**Folding camera quadcopter for beginners**

**Who and why**
- First-time pilots who want aerial pictures from something that fits a jacket pocket or a gift box.
- They will hit walls and land badly. It has to survive that.

**Volume, cost and maker**
- 200,000 a year, at no more than US$22 ex works.
- The maker moulds plastics and assembles circuit boards, and buys in motors and cells.
- Its presses fill sections thinner than 0.8 mm only within about 1 mm of an edge. A mould may have one side slide at most.

**Size and mass**
- Folded, with everything fitted: within 160 × 100 × 85 mm.
- Ready to fly: under 200 g.

**Flight**
- 15 minutes on a charge, at a mean 22 W from a 3.7 V battery.
- 0.9 N of thrust per rotor at full throttle.
- Holds its place over the ground without the pilot's help.
- Senses obstacles ahead, behind, left and right. This unit must pull off by hand, as some buyers will not want it.
- Lights show which end is the front.

**Camera**
- 720p stills and 480p video.
- Tilts from level to straight down during flight.

**Handling**
- Folds without tools, with under 3 N at the end of an arm, and never folds itself in flight.
- A rotor that strikes something gives way.
- Battery comes out without tools and charges from USB-C, 5 V.

**Loads and environment**
- Hard landing: 15 N on one landing point, or 10 N under each rear motor when the tail drops first.
- Indoors and in calm, dry weather, 0 to 40 °C.

**Design reasoning**

**What 15 minutes asks of rotor and cell**

Fifteen minutes at 22 W takes 5.5 Wh. A 1,800 mAh cell at 3.7 V holds 6.7 Wh, so the flight uses 83 % of it. A 1,500 mAh cell holds 5.6 Wh and would leave nothing.

For hover I take 183 g, or 0.45 N a rotor. A 123 mm rotor sweeps 0.0119 m², and its ideal power is 0.45 × √(0.45 / (2 × 1.2 × 0.0119)) = 1.8 W, about 7 W for four. That leaves a factor of three for the losses in blades, motors and controllers, and for the electronics. A 76 mm rotor would be easier to stow, but needs 1.6 times the power, about 36 W, and lands after 11 minutes.

**Getting 123 mm rotors into a 160 mm box**

The arms are 82 mm from hinge to motor. This leaves 24 mm between front and rear rotor discs, and about 4 mm between a front blade tip and the body.

One-piece rotors lose. Laid along a folded front arm, one would reach 61 mm past its motor and make the package over 190 mm long. So each rotor has two blades, each on its own pivot 5.15 mm from the axis. Centrifugal force straightens them, and they swing away when they hit something. No spring is needed.

With all arms on one level, the rear arms would have to lie outside the front ones. Moved out by one arm's width, 10.8 mm a side, they would widen the package from 91 to about 112 mm, over the limit. I put the front hinges 21 mm above the rear ones instead. The rear arms fold forward first, and their rotors go under the front shoulders. The front arms then fold back above them. All swing 113°.

The price is a tight stack: the top of a rear blade's eye passes about 0.4 mm under the front shoulder. The hinge's 0.2 mm of end play can lift it 1.5 mm: that play must shrink, or the 21 mm step grow.

**Motors on the blades' axis**

Small brushed motors with gears are cheaper, but brushes and teeth wear. A bought 1503 outrunner drives the blades directly. At 4,000 rpm per volt it gives 2.4 mN m per ampere. Hover at about 2 A takes 4.8 mN m, under its rated 7. Full throttle, estimated at 4.3 A, takes about 10 mN m. That is below the 12 mN m peak but above the continuous rating, so it is for bursts. Two 2 × 5 × 2 mm ball bearings carry each shaft.

**A hinge that costs almost nothing**

Metal pins or bearings at four hinges would eat into US$22. Each ABS arm has a moulded 7.2 mm journal that turns in an acetal cap, and a 6 mm stub below, on the arm's cover, that turns in the lower shell. The three motor leads rise through the journal's 4.8 mm bore.

The cap also carries a 1.3 mm thick spring finger, whose nose clicks into a notch at each end of the swing. I estimate 0.05 N m to release it when greased and 0.13 when dry: 0.6 to 1.6 N at the motor. The motor's reaction is at most 0.012 N m, so full throttle should not unlatch an arm. The ends of the slots in the shell are the stops.

Arm and cover screw together into a box, 10.8 × 7.6 mm at the root with 1 mm walls. A 15 N landing acts 82 mm beyond the root: 1,230 N mm over about 70 mm³ gives 18 MPa, if the halves act as one. That puts about 190 N along the seam, which its screws and spigots must be shown to carry. At the hinge, 15 N × 88 mm over 9.3 mm between the two bearings is about 140 N sideways. A pier therefore ties each front cap's inner boss to the end of the battery tunnel.

**Standing on two legs and two feet**

The front arm covers carry long legs, and the belly cover has two feet toward the tail. Legs on the rear arms too would add mass without need. The wide front stance keeps the craft upright.

**A battery that slides out at the tail**

A hatch in the belly would take the place of the downward camera and its board. So the case runs in a tunnel from the tail and meets a blade plug at the front end. Pack and craft part by one fingertip, which lifts a latch in a recess under the tail. The cell has 1.5 mm above it to swell. The USB-C socket is in the side of the case, so the pack charges outside the craft.

The plug is screwed to the lower shell and wired to the flight board. The board's three rubber mounts therefore feel no plugging force.

**Seeing ahead, down and around**

A 2 g servo turns the front camera's pod directly through 90°. The 3 g pod, even 7 mm off balance, needs 0.2 mN m against the servo's rated 7. The camera's lead leaves through the hollow trunnion opposite. A second, fixed camera looks down through the belly and holds position.

Four infrared emitters and one receiver under a dome sense obstacles. Four receivers would cost more, and pulsing the emitters in turn tells the directions apart. A moulded barrier shields the receiver from their glow. The unit plugs into the roof by a four-pin header.

A light strip lies under a smoked window along the back, and two LEDs shine through a lens in the nose.

**What moulding asks of the shapes**

At this volume every plastic piece is injection moulded. ABS serves for shells, arms and cases, with walls of 1.2 and 1.0 mm and mostly 1° of draft. The lower shell's floor under the rear hinges is 2.0 mm thick, for landings on the tail. The two light covers are polycarbonate, the hinge caps acetal, and the blades PA6 with 30 % glass. The lower shell uses its one slide for the battery tunnel.

The upper halves of arms that face each other across the diagonal are alike, so the four need two moulds. Their covers need four, since only the front ones have legs. The blades stay 0.8 mm thick to within 1 mm of their trailing edge, because the presses fill no less. This costs some efficiency.

**Leads, assembly and repair**

The lower shell takes nearly everything from above. Arms, camera, battery and obstacle unit are built aside. Arms go in first, then their caps, the camera, the tunnel cover, the power plug and the flight board. The twelve motor leads are soldered to the board with slack for folding. The rear ones climb channels outside the tunnel cover, clear of the battery.

The video board follows from below. Leads to the roof have loops, so the top shell can lie beside the body while it is plugged in. Blades go on after the shells are closed, with one screw each, and an owner can change them with a small screwdriver and a drop of thread locker. A new motor means opening the body and soldering.

**Check against the brief**

- Folded size: met, 145 × 91 × 74 mm of the 160 × 100 × 85 allowed.
- Mass: not shown yet. The budget is 165 g. Adding up body 62, arms 42, rotor bells 14, blades 11, battery 45, camera 3 and obstacle unit 6 gives about 183 g, estimated, against a limit of 200. Real parts must be weighed.
- 15 minutes at 22 W: to be tested. It needs 83 % of a fresh cell, and the extra 18 g works against it. At 0 °C the cell gives less; how much must be worked out.
- 0.9 N a rotor: to be tested. The motor's estimated torque allows it, and it would lift twice 183 g.
- Folding force and holding in flight: to be tested. I estimate at most 1.6 N of the 3 N allowed, and a hold four times the motor's reaction. Creep in the sprung finger is still to be calculated. Rear arms must go first, with the blades laid back.
- Rotor strike: to be tested. The pivots let each blade swing away. What a wall does to an arm or the nose has yet to be worked out.
- Landing on one point: to be tested. I estimate 22 MPa in the shell behind a front leg. A belly foot still needs its sum.
- Tail-first landing: to be tested, and the weakest spot. With a 1.2 mm floor I estimate up to 38 MPa around the rear hinges, close to what ABS bears, even with four gussets. At 40 °C ABS bears less still, so the floor that holds these hinges is 2.0 mm thick. That brings its stress to 38 × 1.2 / 2.0 = 23 MPa, and to less where it bends. The rims of the hinge bores gain little, because the arms' stubs still reach only 1.2 mm into the floor: 88 N on 6 × 0.9 mm presses them with about 16 MPa. The upright walls beside it stay 1.2 mm thick. Their stress must be worked out, and the test must show that they bear their share when warm.
- Camera resolution and tilt: met, by the bought module and 90° of travel.
- Holding position and obstacle sensing: provided for on all four sides; to be tested.
- Unit pulls off by hand: met, held only by its pins.
- Lights: provided for at nose and back. That they show the front isn't settled until each has its own colour.
- Battery and USB-C: removal without tools met; the pack board's charging circuit isn't in the model yet, and must be designed before charging is tested.
- 0 to 40 °C: to be tested. I expect the flight board near 70 °C in hover. The twelve slots in the belly mainly cool the video board, not this one. Its heat on the cell, 5.5 mm below, must be worked out for a 40 °C day.
- US$22: not costed. Moulded hinges, shared arm moulds and the single infrared receiver serve it. The brushless motors and the 65 small screws work against it.
- 200,000 a year: served by moulded pieces and machine-placed boards. Only the lower shell's mould needs a slide.

design.py (build123d, millimetres) builds the pieces and their assembly, and ends with product, the parts list, where each made piece names the folder of its shop programs. Its other words: bodies: what moves as one, the first standing still; joins: how the copies of a body hold; joints: a tree, each at 0 in the pose drawn; after: joints that move first; holds_by: the pair that keeps a setting, or hand, or load; lifted: off the floor for this move; stops: copies that meet at the end of a range; followers: pushed along until they touch; cables: drawn only; order: each copy with the way it comes from, and how far; show: about six seconds of the product at work; comes_out: pulls right out; limbs: a latch, tab or flap that bends as part of its piece; yearly: how many are made in a year; spec: the ratings, loads, sizes and flows of such a product; drives: what moves each axis; balances: it walks, flies, swims or balances. Part 1 of 3:

FILE: design.py
"""Folding brushless camera quadcopter. +x points to the tail, and the craft's left side is -y."""
import functools
import math

from build123d import *


# Mouldings
WALL, THIN, DRAFT = 1.2, 1.0, 1.0
PLAY = 0.2  # between mouldings that move on each other
# Thread-forming screws 1.4 x 4 and their bosses
SCREW_D, SCREW_L, SCREW_HEAD = 1.4, 4.0, (2.7, 1.15)
PILOT_D, PILOT_DEPTH, CLEAR_D, SINK_D, BOSS_D, GRIP = 1.1, 3.7, 1.6, 3.1, 3.2, 1.0

# Axes: each hinge on the right side (x, y, top of the arm), and the way from there to its rotor
FRONT_HINGE, FRONT_ANGLE = (-35.6, 20.8, 45.3), 117.5
REAR_HINGE, REAR_ANGLE = (29.3, 21.7, 24.3), 57.5
ARM_L, FOLD = 82.0, 113.0
BELL_TOP = 6.7  # above the top of the arm
PIVOT_R = 5.15  # from the rotor axis to each blade screw
TILT_AXIS, TILT = (-67.5, 0.0, 30.0), 90.0
POSE = {"front left": (247.5, 118.5, 35.0), "front right": (227.5, 114.5, 23.5), "rear left": (271.5, 153.5, 93.0), "rear right": (184.0, 224.5, 282.5)}

# Top shell. Outline at the seam, right half from nose to tail: x, y, corner radius
PLAN = [(-85.2, 11.0, 4), (-86.2, 15.2, 2.5), (-78.2, 27.3, 5), (-57, 29.7, 60), (-37.2, 30.7, 8), (-21, 19.2, 16), (-6, 18.6, 100), (20, 18.6, 60), (35, 19.0, 7), (46.4, 11.0, 4)]
SEAM_Z, SEAM_DROP = 43.0, (11.0, 16.6)  # the seam falls to the wings between these x
# Roof sections: x, crown z, step of the brows, crease (y, z), shoulder (y, z)
ROOF = [(-90, 47.0, 1.0, 15.5, 47.8, 25, 46.0), (-78, 51.0, 1.0, 15.5, 51.8, 27, 49.4), (-66, 53.4, 0.8, 15, 53.8, 28.5, 50.6), (-54, 54.8, 0.3, 14.5, 54.6, 29.5, 50.9),
        (-42, 55.3, 0, 14.5, 54.8, 30, 50.4), (-30, 55.1, 0, 14.2, 54.5, 25.5, 49.3), (-18, 54.6, 0, 13.4, 54.0, 19.3, 47.8), (-6, 54.3, 0, 12.8, 53.6, 18.6, 46.8),
        (6, 54.0, 0, 12.5, 53.2, 18.6, 46.4), (18, 53.5, 0, 11.2, 52.8, 18.6, 46.2), (30, 52.8, 0, 10.0, 52.2, 19, 45.6), (42, 51.6, 0, 9.8, 51.0, 19, 44.4), (54, 49.4, 0, 9.8, 48.8, 19, 42.4)]
ROOF_EDGE_R = 2.0
# Scoop over each front hinge: outline, and the height and fall of its floor
SCOOP, SCOOP_Z, SCOOP_FALL = [(-43.5, 35, 1), (-38, 23.6, 7), (-27, 20.6, 14), (-17, 20.2, 1), (-17, 35, 1)], 49.9, 9.0
# Rear wings, right half: outline, and the pad that rises from each to the body
WING = [(16.2, 17.5, 2.5), (25.2, 31.3, 4), (33.2, 31.3, 7), (41.6, 23.6, 14), (47.2, 12.0, 3)]
WING_SEAM_Z, WING_TOP_Z, WING_EDGE = 24.5, 28.7, 1.2
PAD_FOOT, PAD_KNEE, PAD_HEAD = [(17.8, 15), (25, 26.4), (34.6, 25.6), (41, 15)], [(20, 15), (26, 23.8), (33.6, 23.3), (38.5, 15)], [(22, 14), (24.5, 17.6), (34, 17.2), (36, 14)]
PAD_KNEE_Z, PAD_HEAD_Z = 31.8, 39.5
DIMPLE_AT, DIMPLE_LEAN, DIMPLE_D = (35.6, 13.3, 49.2), 36.0, 6.4
STUD_AT, STUD_D = (-36.6, 26.0), 2.6  # the mock rivet in each scoop
SHOULDER_LINE, BUTTON_RING_D, GROOVE = ((12.0, 12.2), (31.4, 11.9)), 5.6, (0.6, 0.2)  # groove: width, depth
BUTTON_X, BUTTON_D, BUTTON_SLOT, BUTTON_NECK, BUTTON_ROOT_X = -14.6, 8.0, 0.6, 4.0, -8.8
WINDOW_X, WINDOW_W, WINDOW_R, WINDOW_PROUD, WINDOW_FLANGE = -4.6, 14.6, 4.2, 0.25, 1.3
SHELL_SCREWS, TAIL_SCREWS, TAIL_SCREW_Z = [(-77.0, 20.2), (-54, 24)], [(41.1, 16.5)], 23.6

# Lower shell: a shallow tub under the nose, a deep one for the battery, a cheek each side of the camera, a well under the wings
FLOOR_Z = 24.3
KEEL = [(-59.5, 15.5, 1.5), (-32, 15.5, 3), (-28, 18.25, 3), (17.4, 18.25, 1)]
CHEEK = [(-74.5, 10.8, 1), (-58.8, 10.8, 1), (-58.8, 19, 3), (-60.6, 25, 3), (-60.6, 30.6, 1.5), (-74.5, 29.2, 3)]
CHEEK_ROOM = [(-73.2, 12.1, 1), (-61.8, 12.1, 1), (-61.8, 27.7, 1), (-73.2, 26.5, 1.5)]
LEDGE = [(-63, 22, 1), (-44, 22, 1), (-44, 31.3, 1), (-63, 30.2, 1)]
# Battery tunnel, its rails and its stop
TUNNEL_X, TUNNEL_W, TUNNEL_Z, TUNNEL_DRAFT, TUNNEL_ROOF_X = -27.0, 33.0, (25.8, 41.4), 0.6, -20.5
RAIL_Y, RAIL_W, RAIL_RAMP = 9.1, 1.16, (41.0, 46.0)  # the rails fall to the sill between these x
TAIL_NOTCH, CATCH_Z = (30.0, 17.0), 23.4  # the finger's recess: its front wall and its width; the top of that wall, where the latch catches
GUSSET_X, GUSSETS_Y, PIER = 0.0, (RAIL_Y, 14.0), (-29.2, 9.6, 15.3)  # gussets from the tunnel's floor to the well; the pier behind each front hinge: x, from y, to y
# Tunnel cover, which carries the tunnel on over the rear hinges. Its plan, and the lower edge of its walls (x, z)
SLEEVE, SLEEVE_HALF, SLEEVE_Z = [(12.1, 15.5), (36.8, 15.5), (36.8, 14.5), (38.6, 14.5), (43.5, 11.0)], 14.9, 41.45
SLEEVE_FOOT_Z = TAIL_SCREW_Z - THIN
SLEEVE_HEM = [(11.8, 25.45), (16.8, 25.45), (17.2, 27.3), (34.6, 27.3), (35.0, SLEEVE_FOOT_Z), (39.3, SLEEVE_FOOT_Z)]
SLEEVE_RIB_X, LEAD_WAY = 12.5, (29.6, 16.6, 3.2)  # the channel for a rear motor's leads: x, y, width
CAMERA_BAY, LEAD_HOLE = (-79.6, -59.9, 10.6), (-48.0, 0.0)
LENS_W, LENS_Z = 18.0, 38.6

# Belly cover
BELLY = [(-58, 15.0, 7), (-32, 15.2, 8), (-27, 18.0, 8), (31.3, 18.0, 6)]
BELLY_Z, BELLY_KNEE_Z, BELLY_CHAMFER = 11.0, 18.0, 3.6
BELLY_SCREWS, BELLY_FRONT_Z = [(-49.5, 7.0), (21.5, 4.5)], 19.5
FOOT_AT, FOOT_SIZE = (21.8, 10.5), (10.0, 6.0)
VENT_W, VENT_PITCH, VENTS = 1.3, 3.0, [(-42, -26.5, 5), (-13.5, 12, 7)]  # from x, to x, count

# Arms, along u from the hinge: the root leaves at an angle, then bends toward the motor
ARM_W, ARM_SEAM, ARM_DEPTH, ARM_EDGE_R, ARM_DRAFT = 10.8, 5.2, 7.6, 1.2, 2.0
ROOT_ANGLE, ROOT_L, BEND_L = 9.5, 11.0, 22.0
# Arm sections: u and drop of the top at the outer edge, then at the inner edge; the slanted crease is the last of the root's
ARM_ROOT = [(0, 0, 0, 0), (5, 0, 5, 0), (10, 0, 11, 0), (15, 0, 17, 0), (19.5, 0, 23.5, 0), (23.5, 0, 30.5, 0)]
ARM_BEAM = [ARM_ROOT[-1], (27, 0.9, 33.5, 0.55), (33, 1.4, 38, 0.6), (42, 1.2, 44.5, 0.35), (52, 1.0, 53, 0.3), (63, 0.7, 63, 0.35), (74.5, 0.4, 74.5, 0.4)]
COVER_SAG = [(0, 0), (23.5, 0), (30.5, 0.8), (42, 2.3), (63, 3.6), (75, 4.1)]  # u, and how much deeper than at the root the cover hangs
ARM_SCREWS = (15.0, 44.0, 62.0)
POD_R, POD_TIP, POD_TIP_W, POD_TOP, POD_DEPTH = 10.0, 12.2, 9.0, -0.2, 12.4
LEG = [(0.3 - POD_DEPTH, 75.5, 92.6, 12.0), (-17, 82.6, 92.8, 9.6), (-FRONT_HINGE[2], 85.2, 91.8, 7.0)]  # z, from u, to u, width
# Hinges
HUB_D, HUB_ROOM_D, THRUST, JOURNAL_D, JOURNAL_BORE, STUB_D = 11.2, 7.8, 0.1, 7.2, 4.8, 6.0
CAP_Z, CAP_T, EAR_R, EAR_D = 0.2, 1.4, 8.6, 4.0
FINGER_AT, FINGER_T, FINGER_L, FINGER_ROOT, FINGER_Z = 6.0, 1.3, 10.4, 13.0, -4.9
NOTCH, NOTCH_FLANK, NOTCH_LAND, FINGER_BEND = 0.7, 15.0, 0.4, 4.8
NOSE_RAMP = 38.0  # the nose's flank toward the finger's free end; the other flank is as steep as the notch's
PRELOAD, NOSE_LEAD = 0.3, (0.6, 1.2)  # how far the nose is sprung back when it sits in the notch; width and height of the lead-in at its foot
NOSE_TIP = HUB_D / 2 - NOTCH
CAP_SCREW_L = 5.0
SHELF_Z = -ARM_DEPTH - 2 * THRUST
FRONT_SHELF_Z, REAR_SHELF_Z = FRONT_HINGE[2] + SHELF_Z, REAR_HINGE[2] + SHELF_Z
WELL_FLOOR = 2.0  # thicker than the walls, since it holds the rear hinges when the tail lands first
WELL_BOTTOM = REAR_SHELF_Z - WELL_FLOOR
# An arm stops against the ends of its slot in the lower shell, and the cap's two bosses stand just behind; angles count from the middle of the side that it never reaches
STOP_AT, BOSS_AT, BUTTRESS_T = 5.36, 5.65, 2.2  # the first two from the middle of the arm's root
CAP_TURN, ROOT_OPEN = ROOT_ANGLE - FOLD / 2 + 180, 180 - FOLD / 2
EAR_ANGLE = ROOT_OPEN - math.degrees(math.asin((BOSS_AT + BOSS_D / 2) / EAR_R))

# Size 1503 outrunner; z from the top of the bell
BELL_D, BELL_H, BELL_PLATE, BELL_WALL, SHAFT_D = 18.0, 6.6, 1.2, 0.4, 2.0
BELL_WINDOW = [(2.9, 0, 0.9), (7.0, -2.9, 1.2), (7.7, 0, 4), (7.0, 2.9, 1.2)]
STATOR_D, STATOR_Z, STATOR_H, COIL_END, TEETH, POLES = 15.0, -6.4, 3.0, 0.55, 9, 12
BASE_D, BASE_Z, BASE_T, TUBE_D, MOUNT_R = 16.6, -9.2, 2.0, 6.0, 5.0
BEARING, BEARING_Z = (2.0, 5.0, 2.0), (-8.2, -4.6)  # MR52
SEAT_Z, LEAD_NOTCH = BELL_TOP + BASE_Z, (4.4, 3.8)
MOTOR_SCREW, MOTOR_WASHER_D = (1.6, 0.35, 3.0), 4.5  # M1.6

# Blades, along the span from the pivot: leading edge (y, z), trailing edge (y, z), thickness, camber; z from the top of the bell
BLADE = [(1.8, 2.3, 3.3, -2.3, 2.4, 1.9, 0.1), (4.5, 3.3, 3.6, -3.6, 2.0, 1.8, 0.3), (8, 4.9, 3.9, -5.3, 1.5, 1.6, 0.5), (12, 6.0, 4.1, -6.9, 0.9, 1.5, 0.7), (17, 6.4, 4.0, -8.1, 0.3, 1.4, 0.8),
         (24, 6.2, 3.3, -8.7, -0.5, 1.3, 0.85), (32, 5.6, 2.2, -8.3, -1.1, 1.2, 0.75), (40, 4.8, 1.0, -7.1, -1.4, 1.1, 0.6), (46, 4.2, 0.2, -5.8, -1.55, 1.05, 0.5),
         (52, 3.6, -0.5, -4.2, -1.65, 1.0, 0.4), (57.5, 3.0, -1.1, -2.5, -1.7, 0.95, 0.3)]
BLADE_TIP = [(51, 5.2, 0), (56.3, 2.9, 2.4), (56.3, -1.9, 3), (51, -5.8, 0)]
BLADE_NOSE, BLADE_TAIL, BLADE_CREST = 0.1, 0.3, 0.3  # the parting's land on the round nose, the trailing edge's thickness, and where on the chord it is thickest
BLADE_FULL = 8  # power of the taper behind the crest: it keeps 0.8, the least that the melt fills, to within 1 of the trailing edge
BLADE_STATIONS = (0, 0.025, 0.09, 0.19, 0.33, 0.5, 0.67, 0.8, 0.89, 0.955, 1)  # where on the chord its faces are laid out
EYE_D, EYE_H, EYE_SINK_D, EYE_SINK, END_PLAY = 6.6, 4.7, 4.9, 1.1, 0.2
RUN_OUT, TAPPED_BOSS = 0.45, (3.8, 2.6)  # plain counterbore over each tapped hole in the bell, and the boss under it
PIVOT_HEAD, PIVOT_SHOULDER, PIVOT_THREAD = (4.3, 1.0), (2.8, EYE_H - EYE_SINK + END_PLAY), (2.0, 0.4, 2.6)  # M2
BLADE_SWING = (-127.8, 130.0)  # of a B blade from straight out, until it meets the other's eye
BLADE_STOW = {"front": (100, 182, 178), "rear": (110, 182, 178)}  # headings on a B arm, folded: first screw, its blade, the other blade
CROSS = (2.2, 0.55, 0.9)  # span, width and depth of a cross recess

# Obstacle head: x, half width, half height about its seam
HEAD = [(-57.7, 11.3, 4.7), (-46, 12.3, 4.9), (-34.4, 12.9, 4.9), (-24.0, 10.4, 3.7)]
HEAD_Z, HEAD_X, HEAD_RECESS = 66.0, -40.5, 1.2
LED_D, LED_L, LED_FLANGE, LED_BEND, PITCH = 5.0, 8.6, (5.8, 1.0), 2.2, 2.54
EMITTERS = [(-50.7, 0, 180), (-29.8, 0, 0), (HEAD_X, 7.2, 90), (HEAD_X, -7.2, -90)]  # foot and heading of each
DOME_TOP = 74.3
NECK, NECK_Z, HEAD_PLUG_X = (-48.4, -36.5, 6.8, 2.0), 49.0, -45.4
NECK_PLAY = 0.15  # a side
PIN, CONTACT = 0.64, 1.4  # square pin of a 2.54 header, and its contact
HEAD_PINS_Y = [(1.5 - k) * PITCH for k in range(4)]
HEAD_SOCKET_Z, HEAD_SOCKET_H, HEAD_SOCKET_LUG, HEAD_SOCKET_SCREW_Y = NECK_Z - THIN, 5.0, (3.2, 0.8), 9.1  # lug: width, thickness
BAFFLE = (-43.6, -33.7, 3.5, 0.6)  # the room that the light barrier leaves round the receiver
HEAD_SCREWS, HEAD_BOARD, HEAD_BOARD_Z = [(-34.2, 9.0), (-50.5, -8.5)], (-50.4, -30.2, 6.3), 62.9

# Camera pod about its tilt axis, its servo and bracket
CAMERA_W, CAMERA_R, CAMERA_NOSE, TRUNNION_D, TRUNNION_Y, TRUNNION_BORE = 20.4, 7.0, 11.0, 5.6, 12.3, 3.2
CAMERA_SCREWS, MODULE, MODULE_X = [(-6.5, 6.9)], (8.0, 3.5, 6.5, 4.3), -4.0  # module: side, depth, barrel diameter and length
SERVO, SERVO_Y, SERVO_SHAFT = (8.2, 13.2, 16.4), -12.7, (3.4, 2.6, 3.6)  # shaft: diameter, across its flats, length
BRACKET_Z, BRACKET_SCREWS = 42.0, [(-76.8, 14.4), (-57.0, -17.6)]

# Battery
BATTERY = [(-26.8, 14.5, 2), (41.5, 14.5, 3), (46.3, 11.1, 3)]
BATTERY_Z, BATTERY_SEAM_Z, BATTERY_TRAVEL = (26.2, 41.2), 34.0, 76.0
CELL_PAD, BAROMETER_FOAM = (46.0, 20.0, 0.5, 1.5), (5.0, 5.0, 2.0, 0.8)  # length, width, thickness, corner radius
CELL_X, CELL = -11.8, (53.0, 26.0, 11.0)
CELL_Z = BATTERY_Z[0] + THIN + CELL_PAD[2]  # leaves 1.5 under the lid for the pouch to swell
BULKHEAD_X, TAB_WAY = -13.2, (5.4, 32.7)  # the opening in it for the cell's tabs: half width, sill
HEEL, TENON = (43.3, 45.1, 7.9, 15.6), (6.9, 31.0)  # heel: from x, to x, half width, foot; tenon: half width, top
LATCH_TIP_X, LATCH_PAD_X, LATCH_Z, LATCH_W, LATCH_T, LATCH_CATCH, LATCH_LIFT = 26.0, 34.5, 24.8, 11.0, 1.2, 0.8, 4.6
LATCH_LEAD = 0.6  # how far the barb's ramp runs on up the leaf's tip, over its whole width
WELD_LIP, WELD_RIDGE = (0.45, 0.45), (0.36, 0.3)  # width and height of the locating lip, and of the energy director
PACK_BOARD, PACK_BOARD_Z = (-25.6, -13.4, 13.2), 29.9
POWER_SOCKET, CONTACT_Y, CONTACT_Z, POWER_PLUG_X = (-26.6, -19.6, 5.5, 37.2), 2.5, (32.3, 35.6), -29.8
POWER_PLUG, PLUG_SCREW_Y, PLUG_SEAT_Z, POWER_PADS = (4.8, 10.0, 31.3, 37.0), 7.4, 34.0, (-30.5, 5.4)  # plug: depth, width, foot, top
USB_X, USB = -19.5, (8.9, 7.3, 3.2)  # USB type C

# Boards
BOARD_T = 0.8
FLIGHT_BOARD, FLIGHT_Z, FLIGHT_T = [(-58, 11.5, 1.5), (-51, 11.5, 1.5), (-48, 8.4, 1.5), (-26.4, 8.4, 1), (-26.4, 15.6, 1.5), (26.4, 15.6, 1.5)], 44.2, 1.0
SQUEEZE = 0.15  # of each flange of a grommet
MOUNTS, GROMMET = [(-38.0, 0.0), (5.0, 11.8), (5.0, -11.8)], (5.6, 4.4, 3.4)  # grommet: flange, neck, height
SWITCH_X, SWITCH, SWITCH_TRAVEL = -16.8, (4.6, 3.6, 1.1, 0.5), 0.2  # length, width, height, plunger
BUTTON_T, BUTTON_GAP, BUTTON_BEND = 1.1, 0.2, 2.9
BAROMETER_AT, BAROMETER = (-5.0, 11.5), (2.5, 2.0, 0.95)
LEAD_PADS_X, LEAD_PADS_Y = 24.4, (6.2, 9.7, 13.2)
VIDEO_BOARD, VIDEO_Z, VIDEO_SCREWS, FLOW_X = (-34.0, 5.0, 12.0), 19.2, [(-15.5, 9.2), (-15.5, -9.2)], -20.0
SPINE_BOARD, SPINE_Z, SPINE_PEGS = (0.0, 39.0, 4.0), 48.6, (2.5, 36.5)
NOSE_BOARD, NOSE_BOARD_X, NOSE_LEADS_Y, NOSE_LEADS_DROP = (23.0, 4.4), -81.4, (3.0, 5.4), 0.9
NOSE_BOARD_Z = FRONT_SHELF_Z + NOSE_BOARD[1] / 2 + 0.05
AERIAL_AT, SPINE_LEADS, CELL_TABS, WIFI_X = (-5.0, -14.0), (32.5, 1.2), (-15.8, 3.2), -4.2
# JST SH sockets: x, y, the way the mouth faces, ways, and 1 on top of the board or -1 under it
FLIGHT_SOCKETS = {"servo": (-54.8, -7.2, 180, 3, 1), "head": (-54.8, 0.5, 180, 4, 1), "nose": (-54.8, 7.7, 180, 2, 1), "video": (-50.8, 0, 0, 5, -1), "spine": (22.9, 0, 0, 2, 1)}
VIDEO_SOCKETS = {"link": (-30.8, -4.6, 180, 5, 1), "camera": (-30.8, 4.6, 180, 4, 1)}


# ---------------------------------------------------------------- helpers
def polar(r, angle):
    return r * math.cos(math.radians(angle)), r * math.sin(math.radians(angle))


def tan(angle):
    return math.tan(math.radians(angle))


def both_sides(half):
    """A whole outline from its right half."""
    return [*half, *((x, -y, *rest) for x, y, *rest in reversed(half))]


def outline(corners, inset=0.0):
    """A face on Plane.XY through corners (x, y, radius), its sides moved inward by inset."""
    if sum(a[0] * b[1] - a[1] * b[0] for a, b in zip(corners, [*corners[1:], corners[0]])) < 0:
        corners = corners[::-1]
    points, marks = [Vector(c[0], c[1]) for c in corners], []
    for k, p in enumerate(points):
        a, b = (p - points[k - 1]).normalized(), (points[(k + 1) % len(points)] - p).normalized()
        turn = math.atan2(a.cross(b).Z, a.dot(b))
        inward = Vector(-(a + b).Y, (a + b).X).normalized()
        p += inward * (inset / math.cos(turn / 2))
        r = corners[k][2] if len(corners[k]) > 2 else 0
        r = r and max(r - inset * math.copysign(1, turn), 0.6)
        run, bulge = r * abs(math.tan(turn / 2)), math.copysign(r / math.cos(turn / 2) - r, turn)
        marks.append((p - a * run, p + inward * bulge, p + b * run) if r else (p, None, p))
    edges = []
    for before, (start, middle, end) in zip(marks[-1:] + marks, marks):
        edges.append(Edge.make_line(before[2], start))
        if middle is not None:
            edges.append(Edge.make_three_point_arc(start, middle, end))
    return Face(Wire(edges))


def oblong(x0, x1, y0, y1, r=0):
    return [(x0, y0, r), (x1, y0, r), (x1, y1, r), (x0, y1, r)]


def drafted(corners, z0, z1, inset=0.0, draft=DRAFT):
    """An outline at z0, drawn up or down to z1 and narrowing by the draft."""
    face = outline(corners, inset)
    solid = Solid.extrude_taper(face, (0, 0, abs(z1 - z0)), draft) if draft else Solid.extrude(face, (0, 0, abs(z1 - z0)))
    return (solid if z1 > z0 else solid.mirror(Plane.XY)).translate((0, 0, z0))


def across(corners, y0, y1):
    """A side view (x, z, radius), drawn from y0 to y1."""
    return Solid.extrude(Plane.XZ.offset(-y0) * outline(corners), (0, y1 - y0, 0))


def block(x0, x1, y0, y1, z0, z1):
    return Solid.make_box(abs(x1 - x0), abs(y1 - y0), abs(z1 - z0), Plane((min(x0, x1), min(y0, y1), min(z0, z1))))


def post(at, z0, z1, d, draft=DRAFT):
    """A round boss or core pin that narrows from z0 toward z1, where it is d across."""
    plane, h = Plane((at[0], at[1], z0), x_dir=(1, 0, 0), z_dir=(0, 0, z1 - z0)), abs(z1 - z0)
    return Solid.make_cone(d / 2 + h * tan(draft), d / 2, h, plane) if draft else Solid.make_cylinder(d / 2, h, plane)


def rod(start, end, d):
    """A level cylinder."""
    way = Vector(end) - Vector(start)
    return Solid.make_cylinder(d / 2, way.length, Plane(start, x_dir=(0, 0, 1), z_dir=way))


def pair(*shapes):
    """Shapes of the right side, and their mirror images on the left."""
    return [*shapes, *(s.mirror(Plane.XZ) for s in shapes)]


def pairs(*places):
    return [(x, side * y) for x, y in places for side in (1, -1)]


def smooth(points):
    """A curve that runs along a polygon and rounds its corners."""
    spans = len(points) - 3
    return Edge.make_bspline(points, [0, 0, 0, *range(spans + 1), spans, spans, spans], 3)


def pilot(at, z, way, depth=PILOT_DEPTH):
    """The hole that a screw cuts its thread in, from z along way."""
    return post(at, z - way * 0.1, z + way * depth, PILOT_D, 0)


def sunk_hole(at, z, floor):
    """A screw's way up to the face at z, with its head sunk in from the floor."""
    return post(at, floor - 0.5, z - GRIP, SINK_D, 0.6).fuse(post(at, z - GRIP - 0.1, z + 0.1, CLEAR_D, 0))


def cross_outline(span, width):
    return [(math.cos(t) * x - math.sin(t) * y, math.sin(t) * x + math.cos(t) * y) for t in (k * math.pi / 2 for k in range(4)) for x, y in ((span / 2, -width / 2), (span / 2, width / 2), (width / 2, width / 2))]


def strip(x0, x1, half, r=0):
    return oblong(x0, x1, -half, half, r)


# Where each arm stands when open: its frame, and 1 for the B hand or -1 for the A hand
ARMS = {f"{end} {side}": (Pos(hinge[0], s * hinge[1], hinge[2]) * Rot(0, 0, s * angle), s * hand)
        for end, hinge, angle, hand in (("front", FRONT_HINGE, FRONT_ANGLE, 1), ("rear", REAR_HINGE, REAR_ANGLE, -1)) for side, s in (("left", -1), ("right", 1))}


def cap_frame(corner):
    frame, hand = ARMS[corner]
    return frame * Rot(0, 0, hand * CAP_TURN)


def cap_hand(corner):
    """B caps on the left and A caps on the right, so that every finger's root points forward."""
    return 1 if corner.endswith("left") else -1


def ears(corner):
    return [tuple((cap_frame(corner) * Pos(*polar(EAR_R, side * EAR_ANGLE))).position)[:2] for side in (1, -1)]


def arm_sweep(corner, z0, z1, open_side=STOP_AT, folded_side=None, reach=30.0):
    """The room that an arm passes through as it folds."""
    hand = ARMS[corner][1]
    folded_side = folded_side or STOP_AT + (0.2 if corner.startswith("front") else 0.02)  # the front slot is longer, and the arm bends toward its end
    along = lambda angle, u, v: tuple(a + b for a, b in zip(polar(u, hand * angle), polar(v, hand * (angle + 90))))
    corners = [along(-ROOT_OPEN, 0, open_side), along(-ROOT_OPEN, 30, open_side), along(180, 34, 0), along(ROOT_OPEN, reach, 8), along(ROOT_OPEN, reach, -folded_side), along(ROOT_OPEN, 0, -folded_side)]
    return cap_frame(corner) * drafted(corners, z0, z1, -abs(z1 - z0) * tan(DRAFT))


# ---------------------------------------------------------------- skins
@functools.cache
def roof(inset=0.0):
    """All that lies under the crowned and creased top of the body."""
    sections = []
    for x, crown, step, crease_y, crease_z, shoulder_y, shoulder_z in ROOF:
        fall = (crease_z - shoulder_z) / (shoulder_y - crease_y)
        slope = lambda y: (y, crease_z - (y - crease_y) * fall - inset * math.hypot(1, fall))
        panel = lambda y, up: (y, crown - (crown - crease_z + step) * (y / crease_y) ** 2 + up - inset)
        corner = crease_y - inset * fall / (1 + math.hypot(1, fall))
        half = [panel(3, 0), panel(crease_y - 4.4, 0), panel(crease_y - 3.4, 0), panel(crease_y - 2.4, step), panel(corner - 1, step), (corner, crease_z - inset), slope(corner + 1.2), slope(shoulder_y), slope(shoulder_y + 4)]
        top = [Vector(x, -y, z) for y, z in reversed(half)] + [Vector(x, y, z) for y, z in half]
        foot = [Vector(x, p.Y, 10) for p in (top[-1], top[0])]
        sections.append(Wire([smooth(top), *(Edge.make_line(a, b) for a, b in zip([top[-1], *foot], [*foot, top[0]]))]))
    return Solid.make_loft(sections)


def scoop(inset=0.0):
    """What is taken off the right shoulder, over the front hinge."""
    floor = Pos(0, FRONT_HINGE[1] + 2, SCOOP_Z - inset) * Rot(-SCOOP_FALL, 0, 0) * Pos(0, -FRONT_HINGE[1] - 2, 0)
    return floor * drafted(SCOOP, 7, 0, -4 - inset * 0.6, 30)


def wing_pad(inset=0.0):
    levels = ((PAD_FOOT, WING_TOP_Z - 0.6 - inset), (PAD_KNEE, PAD_KNEE_Z - inset * 0.5), (PAD_HEAD, PAD_HEAD_Z - inset * 0.5))
    return Solid.make_loft([Pos(0, 0, z) * outline([(x, y - (3 + inset) * (k in (0, 3))) for k, (x, y) in enumerate(corners)], inset * 1.1).outer_wire() for corners, z in levels], ruled=True)


@functools.cache
def upper_body(inset=0.0):
    """The top shell's outer form, or with inset the room inside it."""
    foot = WING_SEAM_Z - bool(inset)
    with BuildPart() as form:
        add(drafted(both_sides(PLAN), foot, 58, inset - (SEAM_Z - foot) * tan(DRAFT)))
        add(roof(inset), mode=Mode.INTERSECT)
        if not inset:
            fillet(form.faces().sort_by(Axis.Z)[-1].edges(), ROOF_EDGE_R)
        add(pair(scoop(inset)), mode=Mode.SUBTRACT)
        wings = drafted(both_sides(WING), foot, WING_TOP_Z - inset, inset, 3)
        add(wings if inset else wings.chamfer(WING_EDGE, None, wings.faces().sort_by(Axis.Z)[-1].edges()))
        add(pair(wing_pad(inset)))
    return form.solid()


def arm_line(u):
    """How far the arm's middle stands off the straight line from hinge to motor."""
    knee = ROOT_L + BEND_L / 2
    rise, fall = tan(ROOT_ANGLE), tan(ROOT_ANGLE) * knee / (ARM_L - knee)
    bent = min(max(u - ROOT_L, 0), BEND_L)
    return rise * u - (rise + fall) * (bent ** 2 / 2 / BEND_L + max(u - ROOT_L - BEND_L, 0))


def cover_depth(u):
    (u0, d0), (u1, d1) = next(span for span in zip(COVER_SAG, COVER_SAG[1:]) if u <= span[1][0])
    return ARM_DEPTH + d0 + (d1 - d0) * (u - u0) / (u1 - u0)


def arm_beam(rows, inset=0.0, under=False):
    """A stretch of the arm's upper channel, or of the cover under it, from the seam to its rounded back."""
    sections = []
    for u_out, drop_out, u_in, drop_in in rows:
        a, b = Vector(u_out, arm_line(u_out) + ARM_W / 2), Vector(u_in, arm_line(u_in) - ARM_W / 2)
        way, rise, deep = (b - a) / ARM_W, Vector(0, 0, -1 if under else 1), cover_depth(u_out)
        r = (0.7 * ARM_EDGE_R + 0.45 * (deep - ARM_DEPTH) if under else ARM_EDGE_R) - 0.4 * inset
        sides = []
        for p, inward, drop in ((a, way, drop_out), (b, -way, drop_in)):
            high = (deep - ARM_SEAM if under else ARM_SEAM - drop) - inset
            foot, lean = p + inward * inset - Vector(0, 0, ARM_SEAM), rise + inward * tan(ARM_DRAFT)
            sides.append((foot - lean * bool(inset), foot + lean * (high - r), foot + lean * high))
        (a0, a1, a2), (b0, b1, b2) = sides
        a3, b3 = a2 + (b2 - a2) * (r / ARM_W), b2 + (a2 - b2) * (r / ARM_W)
        sections.append(Wire([Edge.make_line(a0, a1), Edge.make_bezier(a1, a2, a3), Edge.make_line(a3, b3), Edge.make_bezier(b3, b2, b1), Edge.make_line(b1, b0), Edge.make_line(b0, a0)]))
    return Solid.make_loft(sections)


def pod_outline():
    """The motor pod: round about the motor, with a blunt tip."""
    corner = POD_R * tan(22.5) * 1.01
    return both_sides([(ARM_L - POD_R, corner, POD_R - 0.2), (ARM_L - corner, POD_R, POD_R - 0.2), (ARM_L + corner, POD_R, POD_R - 0.2), (ARM_L + POD_TIP, POD_TIP_W / 2, 3.5)])


def blade_section(row, reach=0.0):
    """The aerofoil at one place on the span, or with reach all that lies under its camber line."""
    x, y0, z0, y1, z1, thick, camber = row
    middle = lambda t: z0 + (z1 - z0) * t + camber * t * (1 - t) * (5 - 2.5 * t)
    fore = lambda t: BLADE_NOSE + (thick - BLADE_NOSE) * math.sqrt(1 - (1 - t / BLADE_CREST) ** 2)
    aft = lambda t: thick - (thick - BLADE_TAIL) * ((t - BLADE_CREST) / (1 - BLADE_CREST)) ** BLADE_FULL
    line = lambda t, side: Vector(x, y0 + (y1 - y0) * t, middle(t) + side * (fore(t) if t < BLADE_CREST else aft(t)) / 2)
    curve = lambda side: Edge.make_spline([line(t, side) for t in BLADE_STATIONS], parameters=list(range(len(BLADE_STATIONS))))
    if not reach:
        return Wire([curve(1), Edge.make_line(line(1, 1), line(1, -1)), curve(-1), Edge.make_line(line(0, -1), line(0, 1))])
    corners = [line(1, 0), (x, -reach, z1), (x, -reach, -reach), (x, reach, -reach), (x, reach, z0), line(0, 0)]
    return Wire([curve(0), *(Edge.make_line(a, b) for a, b in zip(corners, corners[1:]))])


def head_form(inset=0.0):
    """The obstacle head: a flat back and belly, rounded flanks, and a facet that tapers to the rear."""
    sections = []
    for x, half, high in HEAD:
        x += inset * 0.1 * ((x == HEAD[-1][0]) - (x == HEAD[0][0]))
        w, h, flat = half - inset, high - inset, half - high * 1.15
        edges = []
        for s in (1, -1):
            at = lambda y, z: Vector(x, s * y, HEAD_Z + s * z)
            flank = lambda side: Edge.make_bezier(at(side * w, 0), at(side * (w - 0.08 * h), 0.6 * h), at(side * (flat + 0.55 * (w - flat)), h), at(side * flat, h))
            edges += [flank(1), Edge.make_line(at(flat, h), at(-flat, h)), flank(-1)]
        sections.append(Wire(edges))
    return Solid.make_loft(sections[:-1]).fuse(Solid.make_loft(sections[-2:]))


def camera_half(inset=0.0):
    """The upper half of the camera pod: square in front, and round about the tilt axis behind."""
    high, foot = CAMERA_R - inset, -bool(inset)
    with BuildPart() as form:
        add(drafted(strip(-CAMERA_NOSE, CAMERA_R + 2, CAMERA_W / 2, 2.5), foot, high + 1, inset, 2))
        add(across([(-20, foot), (high, foot), (high, high, high - 0.3), (-20, high)], -20, 20), mode=Mode.INTERSECT)
        if not inset:
            fillet([e for e in form.edges() if e.center().Z > 0.05 and (abs(e.center().Y) > 8.5 or e.center().X < -9) and (e.bounding_box().min.Z > high - 0.1 or e.center().X > 0)], 1.5)
    return form.solid()


def belly_form(inset=0.0):
    top = FLOOR_Z + bool(inset)
    knee = inset + (FLOOR_Z - BELLY_KNEE_Z) * tan(DRAFT)
    levels = ((top, inset), (BELLY_KNEE_Z + inset * 0.25, knee), (BELLY_Z + inset, knee + BELLY_CHAMFER - inset * 0.4))
    return Solid.make_loft([Pos(0, 0, z) * outline(both_sides(BELLY), step).outer_wire() for z, step in levels], ruled=True)


def leg_form(inset=0.0):
    levels = [(z + (inset if k == 2 else 2 * inset if k == 0 else 0), u0, u1, w) for k, (z, u0, u1, w) in enumerate(LEG)]
    return Solid.make_loft([Pos(0, 0, z) * outline(strip(u0, u1, w / 2, w * 0.42), inset).outer_wire() for z, u0, u1, w in levels], ruled=True)


# ---------------------------------------------------------------- body
def under_seam(lift=0.0):
    """All that lies on the lower shell's side of the seam."""
    start, end = SEAM_DROP
    return across([(-140, -40), (-140, SEAM_Z + lift), (start, SEAM_Z + lift), (end, WING_SEAM_Z + lift), (100, WING_SEAM_Z + lift), (100, -40)], -90, 90)


def window_prism(grow=0.0, z0=BATTERY_Z[1] - 2):
    return drafted(strip(WINDOW_X, 60, WINDOW_W / 2, WINDOW_R), z0, 58, -grow - (53 - z0) * tan(DRAFT))


def button_slot():
    """The keyhole that frees the power button and leaves it on a tongue."""
    keyhole = lambda r, half, end: post((BUTTON_X, 0), 51, 57, 2 * r, 0).fuse(block(BUTTON_X, end, -half, half, 51, 57))
    return keyhole(BUTTON_D / 2 + BUTTON_SLOT, BUTTON_NECK / 2 + BUTTON_SLOT, BUTTON_ROOT_X).cut(keyhole(BUTTON_D / 2, BUTTON_NECK / 2, BUTTON_ROOT_X + 1))


def head_pocket():
    return drafted(strip(*NECK), 58, NECK_Z, -(58 - NECK_Z) * tan(DRAFT))


def rim_notches():
    """Where the top shell's rim lets the front arms and the battery pass."""
    arch = drafted(strip(30, 70, BATTERY[0][1] + 0.5, 1), WING_SEAM_Z - 1, BATTERY_Z[1] + PLAY, 0, 0.6)
    return [arch, *(arm_sweep(corner, -4, CAP_Z, STOP_AT + 0.5, 8.4, 17.8) for corner in ("front left", "front right"))]


def dimple():
    """The round, dished medallion on each rear shoulder."""
    with BuildPart() as medallion:
        with BuildSketch(Plane.XZ):
            r = DIMPLE_D / 2
            Polygon((0, -0.8), (r + 0.9, -0.8), (r - 0.4, 0.5), (r - 0.9, 0.5), (r - 1.3, 0.15), (0, 0.15), align=None)
        revolve(axis=Axis.Z)
    return Pos(DIMPLE_AT) * Rot(-DIMPLE_LEAN, 5, 0) * medallion.solid()


def stud():
    """The mock rivet on the floor of each scoop."""
    with BuildPart() as rivet:
        with BuildSketch(Plane.XZ):
            r = STUD_D / 2
            Polygon((0, -0.3), (r + 0.2, -0.3), (r - 0.25, 0.45), (r - 0.6, 0.45), (r - 0.85, 0.15), (0, 0.15), align=None)
        revolve(axis=Axis.Z)
    x, y = STUD_AT
    return Pos(x, y, SCOOP_Z - (y - FRONT_HINGE[1] - 2) * tan(SCOOP_FALL)) * Rot(-SCOOP_FALL, 0, 0) * rivet.solid()


def grooves():
    """The fine line along each rear shoulder, and the ring on the power button."""
    (x0, y0), (x1, y1), (width, depth) = *SHOULDER_LINE, GROOVE
    line = drafted([(x0, y0 - width / 2), (x1, y1 - width / 2), (x1, y1 + width / 2), (x0, y0 + width / 2)], 48, 56, 0, 0)
    ring = post((BUTTON_X, 0), 52, 56, BUTTON_RING_D, 0).cut(post((BUTTON_X, 0), 51, 57, BUTTON_RING_D - 2 * width, 0))
    return [cutter.cut(roof(depth)) for cutter in (*pair(line), ring)]


def head_socket_screws():
    return pairs((HEAD_PLUG_X, HEAD_SOCKET_SCREW_Y))


@functools.cache
def make_top_shell():
    stem_z = FLIGHT_Z + FLIGHT_T + SWITCH[2] + SWITCH[3] + BUTTON_GAP
    with BuildPart() as shell:
        add(upper_body())
        add(pair(dimple(), stud()))
        add(grooves(), mode=Mode.SUBTRACT)
        add(upper_body(WALL), mode=Mode.SUBTRACT)
        add(drafted(strip(BUTTON_X - 4.8, WINDOW_X - WINDOW_FLANGE - 0.3, 6, 2), 50, 57) & roof(BUTTON_T), mode=Mode.SUBTRACT)  # thinned for the button to bend
        # screw bosses, the button's stem, the pocket for the obstacle head, and ribs that hold the tunnel cover down
        inside = [post(at, 56, SEAM_Z, BOSS_D) for at in pairs(*SHELL_SCREWS)]
        inside += [post((SWITCH_X, 0), 56, stem_z, 1.9), drafted(strip(*NECK), 57, NECK_Z - THIN, -WALL - 0.15)]
        inside += [post(at, 56, HEAD_SOCKET_Z, BOSS_D) for at in head_socket_screws()]
        inside += pair(rib(SLEEVE_RIB_X, SLEEVE_RIB_X + THIN, SLEEVE_HALF + WALL, 17.9, 50, SLEEVE_Z + THIN + 0.05))
        add([feature & roof(WALL / 2) for feature in inside])
        add([post(at, WING_TOP_Z - 0.6, WING_SEAM_Z + 0.1, BOSS_D - 0.2).fuse(post(at, WING_SEAM_Z + 0.1, TAIL_SCREW_Z, BOSS_D - 0.3, 0)) for at in pairs(*TAIL_SCREWS)])
        add(under_seam().cut(*(post(at, 20, 30, BOSS_D, 0) for at in pairs(*TAIL_SCREWS))), mode=Mode.SUBTRACT)
        add(rim_notches(), mode=Mode.SUBTRACT)
        add([window_prism(), button_slot(), head_pocket(), head_socket_slot()], mode=Mode.SUBTRACT)
        add([post(at, SEAM_Z - 0.1, 58, PILOT_D, 0) & roof(WALL + 0.4) for at in pairs(*SHELL_SCREWS) + head_socket_screws()], mode=Mode.SUBTRACT)
        add([pilot(at, TAIL_SCREW_Z, 1) for at in pairs(*TAIL_SCREWS)], mode=Mode.SUBTRACT)
    return shell.part


def head_socket_slot():
    return drafted(strip(HEAD_PLUG_X - 1.45, HEAD_PLUG_X + 1.45, 2 * PITCH + 0.2), NECK_Z + 0.5, NECK_Z - THIN - 0.5)


def back_strip(inset):
    """The stretch of the body's back that the window follows."""
    return upper_body(inset) & block(WINDOW_X - 5, 60, -9.6, 9.6, BATTERY_Z[1] - 3, 60)


@functools.cache
def make_window():
    outer, inner, foot = back_strip(0), back_strip(WALL), BATTERY_Z[1] + PLAY + 0.1
    with BuildPart() as window:
        add(Pos(0.15, 0, WINDOW_PROUD) * outer & window_prism(-0.1))
        add(Pos(-0.04, 0, -0.04) * inner & window_prism(WINDOW_FLANGE))  # flange, cemented under the shell
        add(Pos(-THIN - 0.1, 0, -THIN - 0.1) * inner, mode=Mode.SUBTRACT)
        add(Pos(0.05, 0, 0.1) * inner & window_prism(-1.3), mode=Mode.SUBTRACT)
        add(block(-20, 70, -20, 20, 20, foot), mode=Mode.SUBTRACT)
        for x in SPINE_PEGS:  # seats and pegs for the light strip
            add(post((x, 0), 56, SPINE_Z + BOARD_T, 2.6) & roof(WALL / 2))
            add(post((x, 0), SPINE_Z + BOARD_T, SPINE_Z, 1.5, 0))
    return window.part


def rails():
    """What the battery slides on, from the tunnel's end to the ramps at its mouth."""
    (knee, end), foot, top = RAIL_RAMP, FLOOR_Z + 0.1, BATTERY_Z[0] - 0.1
    return pair(across([(TUNNEL_X - 1, foot), (TUNNEL_X - 1, top), (knee, top), (end, WING_SEAM_Z), (end, foot)], RAIL_Y - RAIL_W / 2, RAIL_Y + RAIL_W / 2))


def tunnel(end=70.0):
    """The battery's tunnel, which opens toward the tail, with grooves for the rails and side guides."""
    grow = (end - TUNNEL_X) * tan(TUNNEL_DRAFT)
    face = lambda x, half, z0, z1, r=0: (Plane.YZ.offset(x) * outline(oblong(-half, half, z0, z1, r))).outer_wire()
    room = Solid.make_loft([face(TUNNEL_X, TUNNEL_W / 2, *TUNNEL_Z), face(end, TUNNEL_W / 2 + grow, TUNNEL_Z[0] - grow, TUNNEL_Z[1] + grow)], ruled=True)
    guide_end, y = 9.0, BATTERY[0][1] + PLAY
    taper = (guide_end - TUNNEL_X) * tan(TUNNEL_DRAFT)
    guide = Solid.make_loft([(Plane.YZ.offset(x) * outline(oblong(y + t * 0.5, 19, BATTERY_SEAM_Z - 1 + t, BATTERY_SEAM_Z + 1 - t))).outer_wire() for x, t in ((TUNNEL_X - 0.5, 0), (guide_end, taper))], ruled=True)
    return room.cut(*pair(guide), *rails())


def well_outline():
    """The wings' outline, with a recess at the tail for the finger that frees the battery and pulls it out."""
    x, width = TAIL_NOTCH
    return both_sides([*WING[:-1], (WING[-1][0], WING[-1][1], 2), (WING[-1][0], width / 2, 1.0), (x, width / 2, 1.2)])


def lower_rooms(inset=WALL):
    """The hollows of the lower shell, which all open upward."""
    less = inset - WALL
    before = lambda x, top: drafted(strip(-100, x - less, 50), top, FLOOR_Z, 0, 0.7)
    nose = drafted(both_sides(PLAN), SEAM_Z + 1, FRONT_SHELF_Z + less, inset) & before(TUNNEL_X - WALL, SEAM_Z + 1)
    keel = drafted(both_sides(KEEL), FRONT_SHELF_Z + 1, FLOOR_Z + inset, inset) & before(TUNNEL_X - WALL, FRONT_SHELF_Z + 1)
    gate = drafted(strip(TUNNEL_X - 3, TUNNEL_X + 0.5, 9.5), SEAM_Z + 1, TUNNEL_Z[0] + 0.1 + less, less)
    blades = drafted(strip(TUNNEL_X - 1, TUNNEL_ROOF_X, CONTACT_Y + 1.1, 1), SEAM_Z + 1, TUNNEL_Z[1] - 0.5, less)  # the plug's way down through the roof
    well = drafted(well_outline(), WING_SEAM_Z + 2, REAR_SHELF_Z + less, inset)
    return [nose, keel, gate, blades, well, *pair(drafted(CHEEK_ROOM, FRONT_SHELF_Z + 1, FLOOR_Z + inset, less))]


def lower_notches():
    """What is cut down from the rim: the arms' sweep, the camera's bay and trunnion slots, the lens's seat, the way for the battery's latch."""
    x0, x1, half = CAMERA_BAY
    x, _, z = TILT_AXIS
    r = TRUNNION_D / 2 + PLAY / 2
    slot = across([(x - r - 0.3, SEAM_Z), (x - r, z - r, r - 0.05), (x + r, z - r, r - 0.05), (x + r + 0.3, SEAM_Z)], 9.5, 13)
    lens = drafted(strip(-90, -83.5, LENS_W / 2 + 0.15), SEAM_Z + 1, LENS_Z)
    bay = drafted(strip(x0, x1, half, 1), SEAM_Z + 1, FRONT_SHELF_Z - WALL - 0.2, -0.15)
    latch = drafted(strip(TAIL_NOTCH[0] - 3, TAIL_NOTCH[0] + 1, LATCH_W / 2 + 0.7), WING_SEAM_Z + 1, CATCH_Z)
    return [*(arm_sweep(corner, 3, SHELF_Z) for corner in ARMS), *pair(slot), lens, bay, latch]


def stop_buttresses():
    """Ribs that back each end of an arm's slot, from the cap's boss out to the wall."""
    ribs = []
    for corner, end, reach, bounds, top in (("front right", -1, 19, both_sides(PLAN), SEAM_Z), ("front right", 1, 15, both_sides(PLAN), SEAM_Z),
                                            ("rear right", -1, 13, well_outline(), WING_SEAM_Z), ("rear right", 1, 15, well_outline(), WING_SEAM_Z)):
        frame, hand = ARMS[corner]
        side, top = -hand * end, top - frame.position.Z
        rib_frame = cap_frame(corner) * Rot(0, 0, hand * end * ROOT_OPEN)
        plan = [(5, side * BOSS_AT), (7.5, side * (STOP_AT - 0.3)), (reach, side * (STOP_AT - 0.3)), (reach, side * (STOP_AT + BUTTRESS_T)), (5, side * (STOP_AT + BUTTRESS_T))]
        ribs.append(rib_frame * drafted(plan, SHELF_Z - 0.5, top, -0.07, 0.6) & drafted(bounds, 0, 60, WALL / 2, 0))
    return pair(*ribs)


def gussets():
    """Webs under the tunnel's floor that carry the well, and the rear arms with it."""
    x, foot = WING[0][0] + 0.6, REAR_SHELF_Z - WALL + 0.1
    side = across([(GUSSET_X, FLOOR_Z + 0.3), (GUSSET_X, FLOOR_Z - 0.5), (x - 1.5, foot), (x, foot), (x, FLOOR_Z + 0.3)], -20, 20)
    return pair(*(rib(GUSSET_X - 1, x + 1, y - WALL / 2, y + WALL / 2, FLOOR_Z + 0.5, foot - 0.1) & side for y in GUSSETS_Y))


def plug_screws():
    return pairs((POWER_PLUG_X, PLUG_SCREW_Y))


def shell_screw_holes():
    return [sunk_hole(at, SEAM_Z, FRONT_SHELF_Z - WALL) for at in pairs(*SHELL_SCREWS)] + [sunk_hole(at, SLEEVE_FOOT_Z, WELL_BOTTOM) for at in pairs(*TAIL_SCREWS)]


def rib(x0, x1, y0, y1, z0, z1):
    return drafted(oblong(x0, x1, y0, y1), z0, z1, -abs(z1 - z0) * tan(0.6), 0.6)

@functools.cache
def make_lower_shell():
    shelf_bottom, well_bottom, floor = FRONT_SHELF_Z - WALL, WELL_BOTTOM, FLOOR_Z + WALL
    front_belly, rear_belly = pairs(BELLY_SCREWS[0]), pairs(BELLY_SCREWS[1])
    with BuildPart() as shell:
        add(drafted(both_sides(PLAN), SEAM_Z, shelf_bottom))
        add(drafted(both_sides(KEEL), FRONT_SHELF_Z, FLOOR_Z, 0, 0.7))
        add(pair(drafted(CHEEK, SEAM_Z, FLOOR_Z), drafted(LEDGE, SEAM_Z, shelf_bottom)))
        add(under_seam(), mode=Mode.INTERSECT)
        add(drafted(strip(SEAM_DROP[0], KEEL[-1][0], TUNNEL_W / 2), TUNNEL_Z[0], FLOOR_Z, 0, 0))
        add(drafted(well_outline(), WING_SEAM_Z, well_bottom))
        add(lower_rooms(), mode=Mode.SUBTRACT)
        add(tunnel(), mode=Mode.SUBTRACT)
        add([*stop_buttresses(), *gussets()])
        add(lower_notches(), mode=Mode.SUBTRACT)
        # All that follows is inside. Hinges: a bore in each shelf, and two bosses that carry the cap; a pier ties each inner front one to the tunnel's end and roof, which take a landing's thrust across the body
        add(pair(rib(PIER[0], TUNNEL_X - 0.4, *PIER[1:], floor - 0.5, FRONT_HINGE[2] + CAP_Z), rib(PIER[0], TUNNEL_X - 0.4, PIER[2], TUNNEL_W / 2 + 0.2, floor - 0.5, FRONT_SHELF_Z)))
        for corner, (frame, _) in ARMS.items():
            top = frame.position.Z + CAP_Z
            for at in ears(corner):
                over_keel = corner.startswith("front") and abs(at[1]) < KEEL[0][1] + 1
                add(post(at, floor - 0.5 if over_keel else top - CAP_Z + SHELF_Z - 0.5, top, BOSS_D, 0.6 if over_keel else DRAFT))
                add(pilot(at, top, -1, CAP_SCREW_L - CAP_T + 0.7), mode=Mode.SUBTRACT)
            add(frame * post((0, 0), SHELF_Z + 0.1, SHELF_Z - WELL_FLOOR - 0.1, STUB_D + PLAY, 0), mode=Mode.SUBTRACT)
        # sunk screws for the top shell
        add([post(at, FRONT_SHELF_Z - 0.5, SEAM_Z, SINK_D + 2 * THIN) for at in pairs(*SHELL_SCREWS)])
        add([post(at, REAR_SHELF_Z - 0.5, SLEEVE_FOOT_Z, SINK_D + 2 * THIN) for at in pairs(*TAIL_SCREWS)])
        add(shell_screw_holes(), mode=Mode.SUBTRACT)
        # lips that locate the top shell, rails for the battery's tail, and ribs that hold the servo and the nose light
        add(pair(*(rib(x, x + 10.5, 16.25, 17.25, SEAM_Z - 0.3, SEAM_Z + 1.6) for x in (-13, 0))))
        add(pair(rib(WING[0][0], TAIL_NOTCH[0] + 2, RAIL_Y - WALL / 2, RAIL_Y + WALL / 2, REAR_SHELF_Z - 0.5, WING_SEAM_Z) & drafted(well_outline(), 0, 60, WALL / 2, 0)))
        add([rail & block(SEAM_DROP[0] - 1, 60, -20, 20, 0, 60) for rail in rails()])
        add([rib(TILT_AXIS[0] + side * (SERVO[0] / 2 + 0.15), TILT_AXIS[0] + side * 6.2, y, y + THIN, floor - 0.5, 35) for side in (1, -1) for y in (-16.5, -24)])
        add(pair(rib(-84.6, -80.3, NOSE_BOARD[0] / 2 + 0.15, NOSE_BOARD[0] / 2 + 1.15, FRONT_SHELF_Z - 0.5, BRACKET_Z - 0.1)))
        add([post(at, FRONT_SHELF_Z - 0.5, BRACKET_Z, BOSS_D) for at in BRACKET_SCREWS])
        add([pilot(at, BRACKET_Z, -1) for at in BRACKET_SCREWS], mode=Mode.SUBTRACT)
        # the flight board's posts and a rest under its switch; the power plug's bosses, and a rib that backs it as the battery goes in
        x = MOUNTS[0][0]
        add([rib(x - 2.6, POWER_PLUG_X - 2.7, -0.55, 0.55, floor - 0.5, SEAM_Z), rib(x - 0.55, x + 0.55, -2.6, 2.6, floor - 0.5, SEAM_Z), post(MOUNTS[0], floor - 0.5, SEAM_Z, BOSS_D, 0.6)])
        add([post(at, SEAM_Z - 0.3, SEAM_Z + GROMMET[2], BOSS_D - 0.1, 0.6) for at in MOUNTS] + [post((SWITCH_X, 0), SEAM_Z - 0.3, FLIGHT_Z - PLAY, 2.0)])
        add([post(at, floor - 0.5, PLUG_SEAT_Z, BOSS_D) for at in plug_screws()] + pair(rib(PIER[0] + 0.1, PIER[0] + 1.1, PLUG_SCREW_Y, PIER[1] + 0.5, floor - 0.5, PLUG_SEAT_Z - 0.2)))
        add([pilot(at, SEAM_Z + GROMMET[2], -1) for at in MOUNTS] + [pilot(at, PLUG_SEAT_Z, -1) for at in plug_screws()], mode=Mode.SUBTRACT)
        # posts for the video board and the belly cover, and the leads' way down
        add([post(at, FLOOR_Z + 0.3, VIDEO_Z + BOARD_T, BOSS_D) for at in VIDEO_SCREWS] + [post(at, FLOOR_Z + 0.3, BELLY_FRONT_Z, BOSS_D) for at in front_belly])
        add([post(at, REAR_SHELF_Z - 0.5, well_bottom + PILOT_DEPTH + THIN, BOSS_D) for at in rear_belly])
        add([pilot(at, VIDEO_Z + BOARD_T, 1) for at in VIDEO_SCREWS] + [pilot(at, z, 1) for at, z in belly_seats()], mode=Mode.SUBTRACT)
        add(lead_hole(), mode=Mode.SUBTRACT)
    return shell.part


def lead_hole():
    return drafted(strip(LEAD_HOLE[0] - 5, LEAD_HOLE[0] + 5.5, 4, 2), FLOOR_Z + WALL + 0.5, FLOOR_Z - 0.2)


def sleeve_room(half=SLEEVE_HALF, top=SLEEVE_Z):
    """The battery's way through the tunnel cover, which widens downward."""
    return drafted(strip(-10, 70, half), 20, top, -(top - 20) * tan(TUNNEL_DRAFT), TUNNEL_DRAFT)


@functools.cache
def make_tunnel_cover():
    """Guides the battery from the mouth to the tunnel, and walls the rear motors' leads off from it. The tail screws clamp its feet."""
    top, wall, (lead_x, _, lead_w), (screw_x, screw_y) = SLEEVE_Z + THIN, SLEEVE_HALF + THIN, LEAD_WAY, TAIL_SCREWS[0]
    end, (toe, _) = SLEEVE[1][0], SLEEVE_HEM[-1]
    with BuildPart() as cover:
        add(sleeve_room(wall, top))
        # a rib that centres it between the lower shell's sides, and two that hold the leads
        add(pair(*(rib(x, x + THIN, SLEEVE_HALF, wall + proud, 20, top) for x, proud in ((SLEEVE_RIB_X, 0.7), (lead_x - lead_w / 2 - THIN, 1.3), (lead_x + lead_w / 2, 1.3)))))
        add(across([*SLEEVE_HEM, (toe, TAIL_SCREW_Z), (end + 0.5, 27.3), (end, top), (SLEEVE[0][0], top)], -20, 20), mode=Mode.INTERSECT)
        roof_plate = drafted(both_sides(SLEEVE), SLEEVE_Z, top, 0, 0)
        add(roof_plate.chamfer(0.4, None, [e for e in roof_plate.faces().sort_by(Axis.Z)[0].edges() if e.center().X > SLEEVE[3][0]]))
        r = BOSS_D / 2
        add(pair(drafted([(end, SLEEVE_HALF), (screw_x + r, SLEEVE_HALF, 1.2), (screw_x + r, screw_y + r, 1.5), (toe, screw_y + r, 1), (end, wall)], SLEEVE_FOOT_Z, TAIL_SCREW_Z, 0, 0)))
        add([sleeve_room(), *(post(at, 20, 25, CLEAR_D, 0) for at in pairs(*TAIL_SCREWS))], mode=Mode.SUBTRACT)
    return cover.part


def belly_seats():
    """Where the belly cover's bosses meet the lower shell."""
    return [(at, z) for place, z in zip(BELLY_SCREWS, (BELLY_FRONT_Z, WELL_BOTTOM)) for at in pairs(place)]


def belly_step():
    return across([(WING[0][0] - 0.3, 40), (WING[0][0], WELL_BOTTOM), (70, WELL_BOTTOM), (70, 40)], -40, 40)


def feet(inset=0.0):
    (x, y), (length, width) = FOOT_AT, FOOT_SIZE
    return pair(drafted(oblong(x - length / 2, x + length / 2, y - width / 2, y + width / 2, 2.4), BELLY_Z + 0.5 + inset, inset, inset, 4))


def belly_openings():
    with BuildPart() as openings:
        with BuildSketch(Plane.XY.offset(BELLY_Z - 0.3)):
            for x0, x1, count in VENTS:
                with Locations(((x0 + x1) / 2, 0)), GridLocations(0, VENT_PITCH, 1, count):
                    SlotOverall(x1 - x0, VENT_W)
            with Locations((FLOW_X, 0)):
                Circle(MODULE[2] / 2 + PLAY)
        extrude(amount=THIN + 0.6)
    return openings.solids()


@functools.cache
def make_belly_cover():
    with BuildPart() as cover:
        add(belly_form())
        add(feet())
        add([belly_form(THIN), *feet(THIN)], mode=Mode.SUBTRACT)
        add(belly_step(), mode=Mode.SUBTRACT)
        add([post(at, BELLY_Z + 0.5, z, SINK_D + 2 * THIN) for at, z in belly_seats()])
        add([sunk_hole(at, z, BELLY_Z) for at, z in belly_seats()], mode=Mode.SUBTRACT)
        add(belly_openings(), mode=Mode.SUBTRACT)
    return cover.part


def make_nose_lens():
    """Lies on its back: z points forward, y up."""
    high, deep = SEAM_Z - LENS_Z - 0.1, NOSE_BOARD_X - BOARD_T - PLAN[0][0] - 0.1
    with BuildPart() as lens:
        with BuildSketch():
            Rectangle(LENS_W - 0.1, high)
        extrude(amount=-WALL - 0.4)
        with BuildSketch(Plane.XY.offset(-WALL - 0.15)):
            with GridLocations(LENS_W - 0.4, 0, 2, 1):
                Rectangle(2.8, high - 0.4)
        extrude(amount=WALL + 0.15 - deep)
    return lens.part


# ---------------------------------------------------------------- arms and hinges
def channel(inset, under):
    """An arm's beam from hub to pod, or with inset the channel in it."""
    end = ARM_BEAM[-1] if not inset else (72.3, ARM_BEAM[-1][1]) * 2
    return arm_beam(ARM_ROOT, inset, under).fuse(arm_beam([*ARM_BEAM[:-1], end], inset, under))


def arm_screws():
    return [(u, arm_line(u)) for u in ARM_SCREWS]


def motor_screws():
    return [(ARM_L + x, y) for x, y in (polar(MOUNT_R, angle) for angle in (0, 120, 240))]


def detent_notch(angle):
    root, wide = HUB_D / 2 - NOTCH, 1.2 * tan(NOTCH_FLANK)
    return Rot(0, 0, angle) * drafted([(root, -NOTCH_LAND), (root + 1.2, -NOTCH_LAND - wide), (root + 1.2, NOTCH_LAND + wide), (root, NOTCH_LAND)], 1, -ARM_SEAM - 0.1, -0.04, 0.6)


def lead_notch():
    return drafted(strip(ARM_L - 11, ARM_L - LEAD_NOTCH[0], LEAD_NOTCH[1] / 2, 0.8), -ARM_SEAM - 0.5, -1.6)
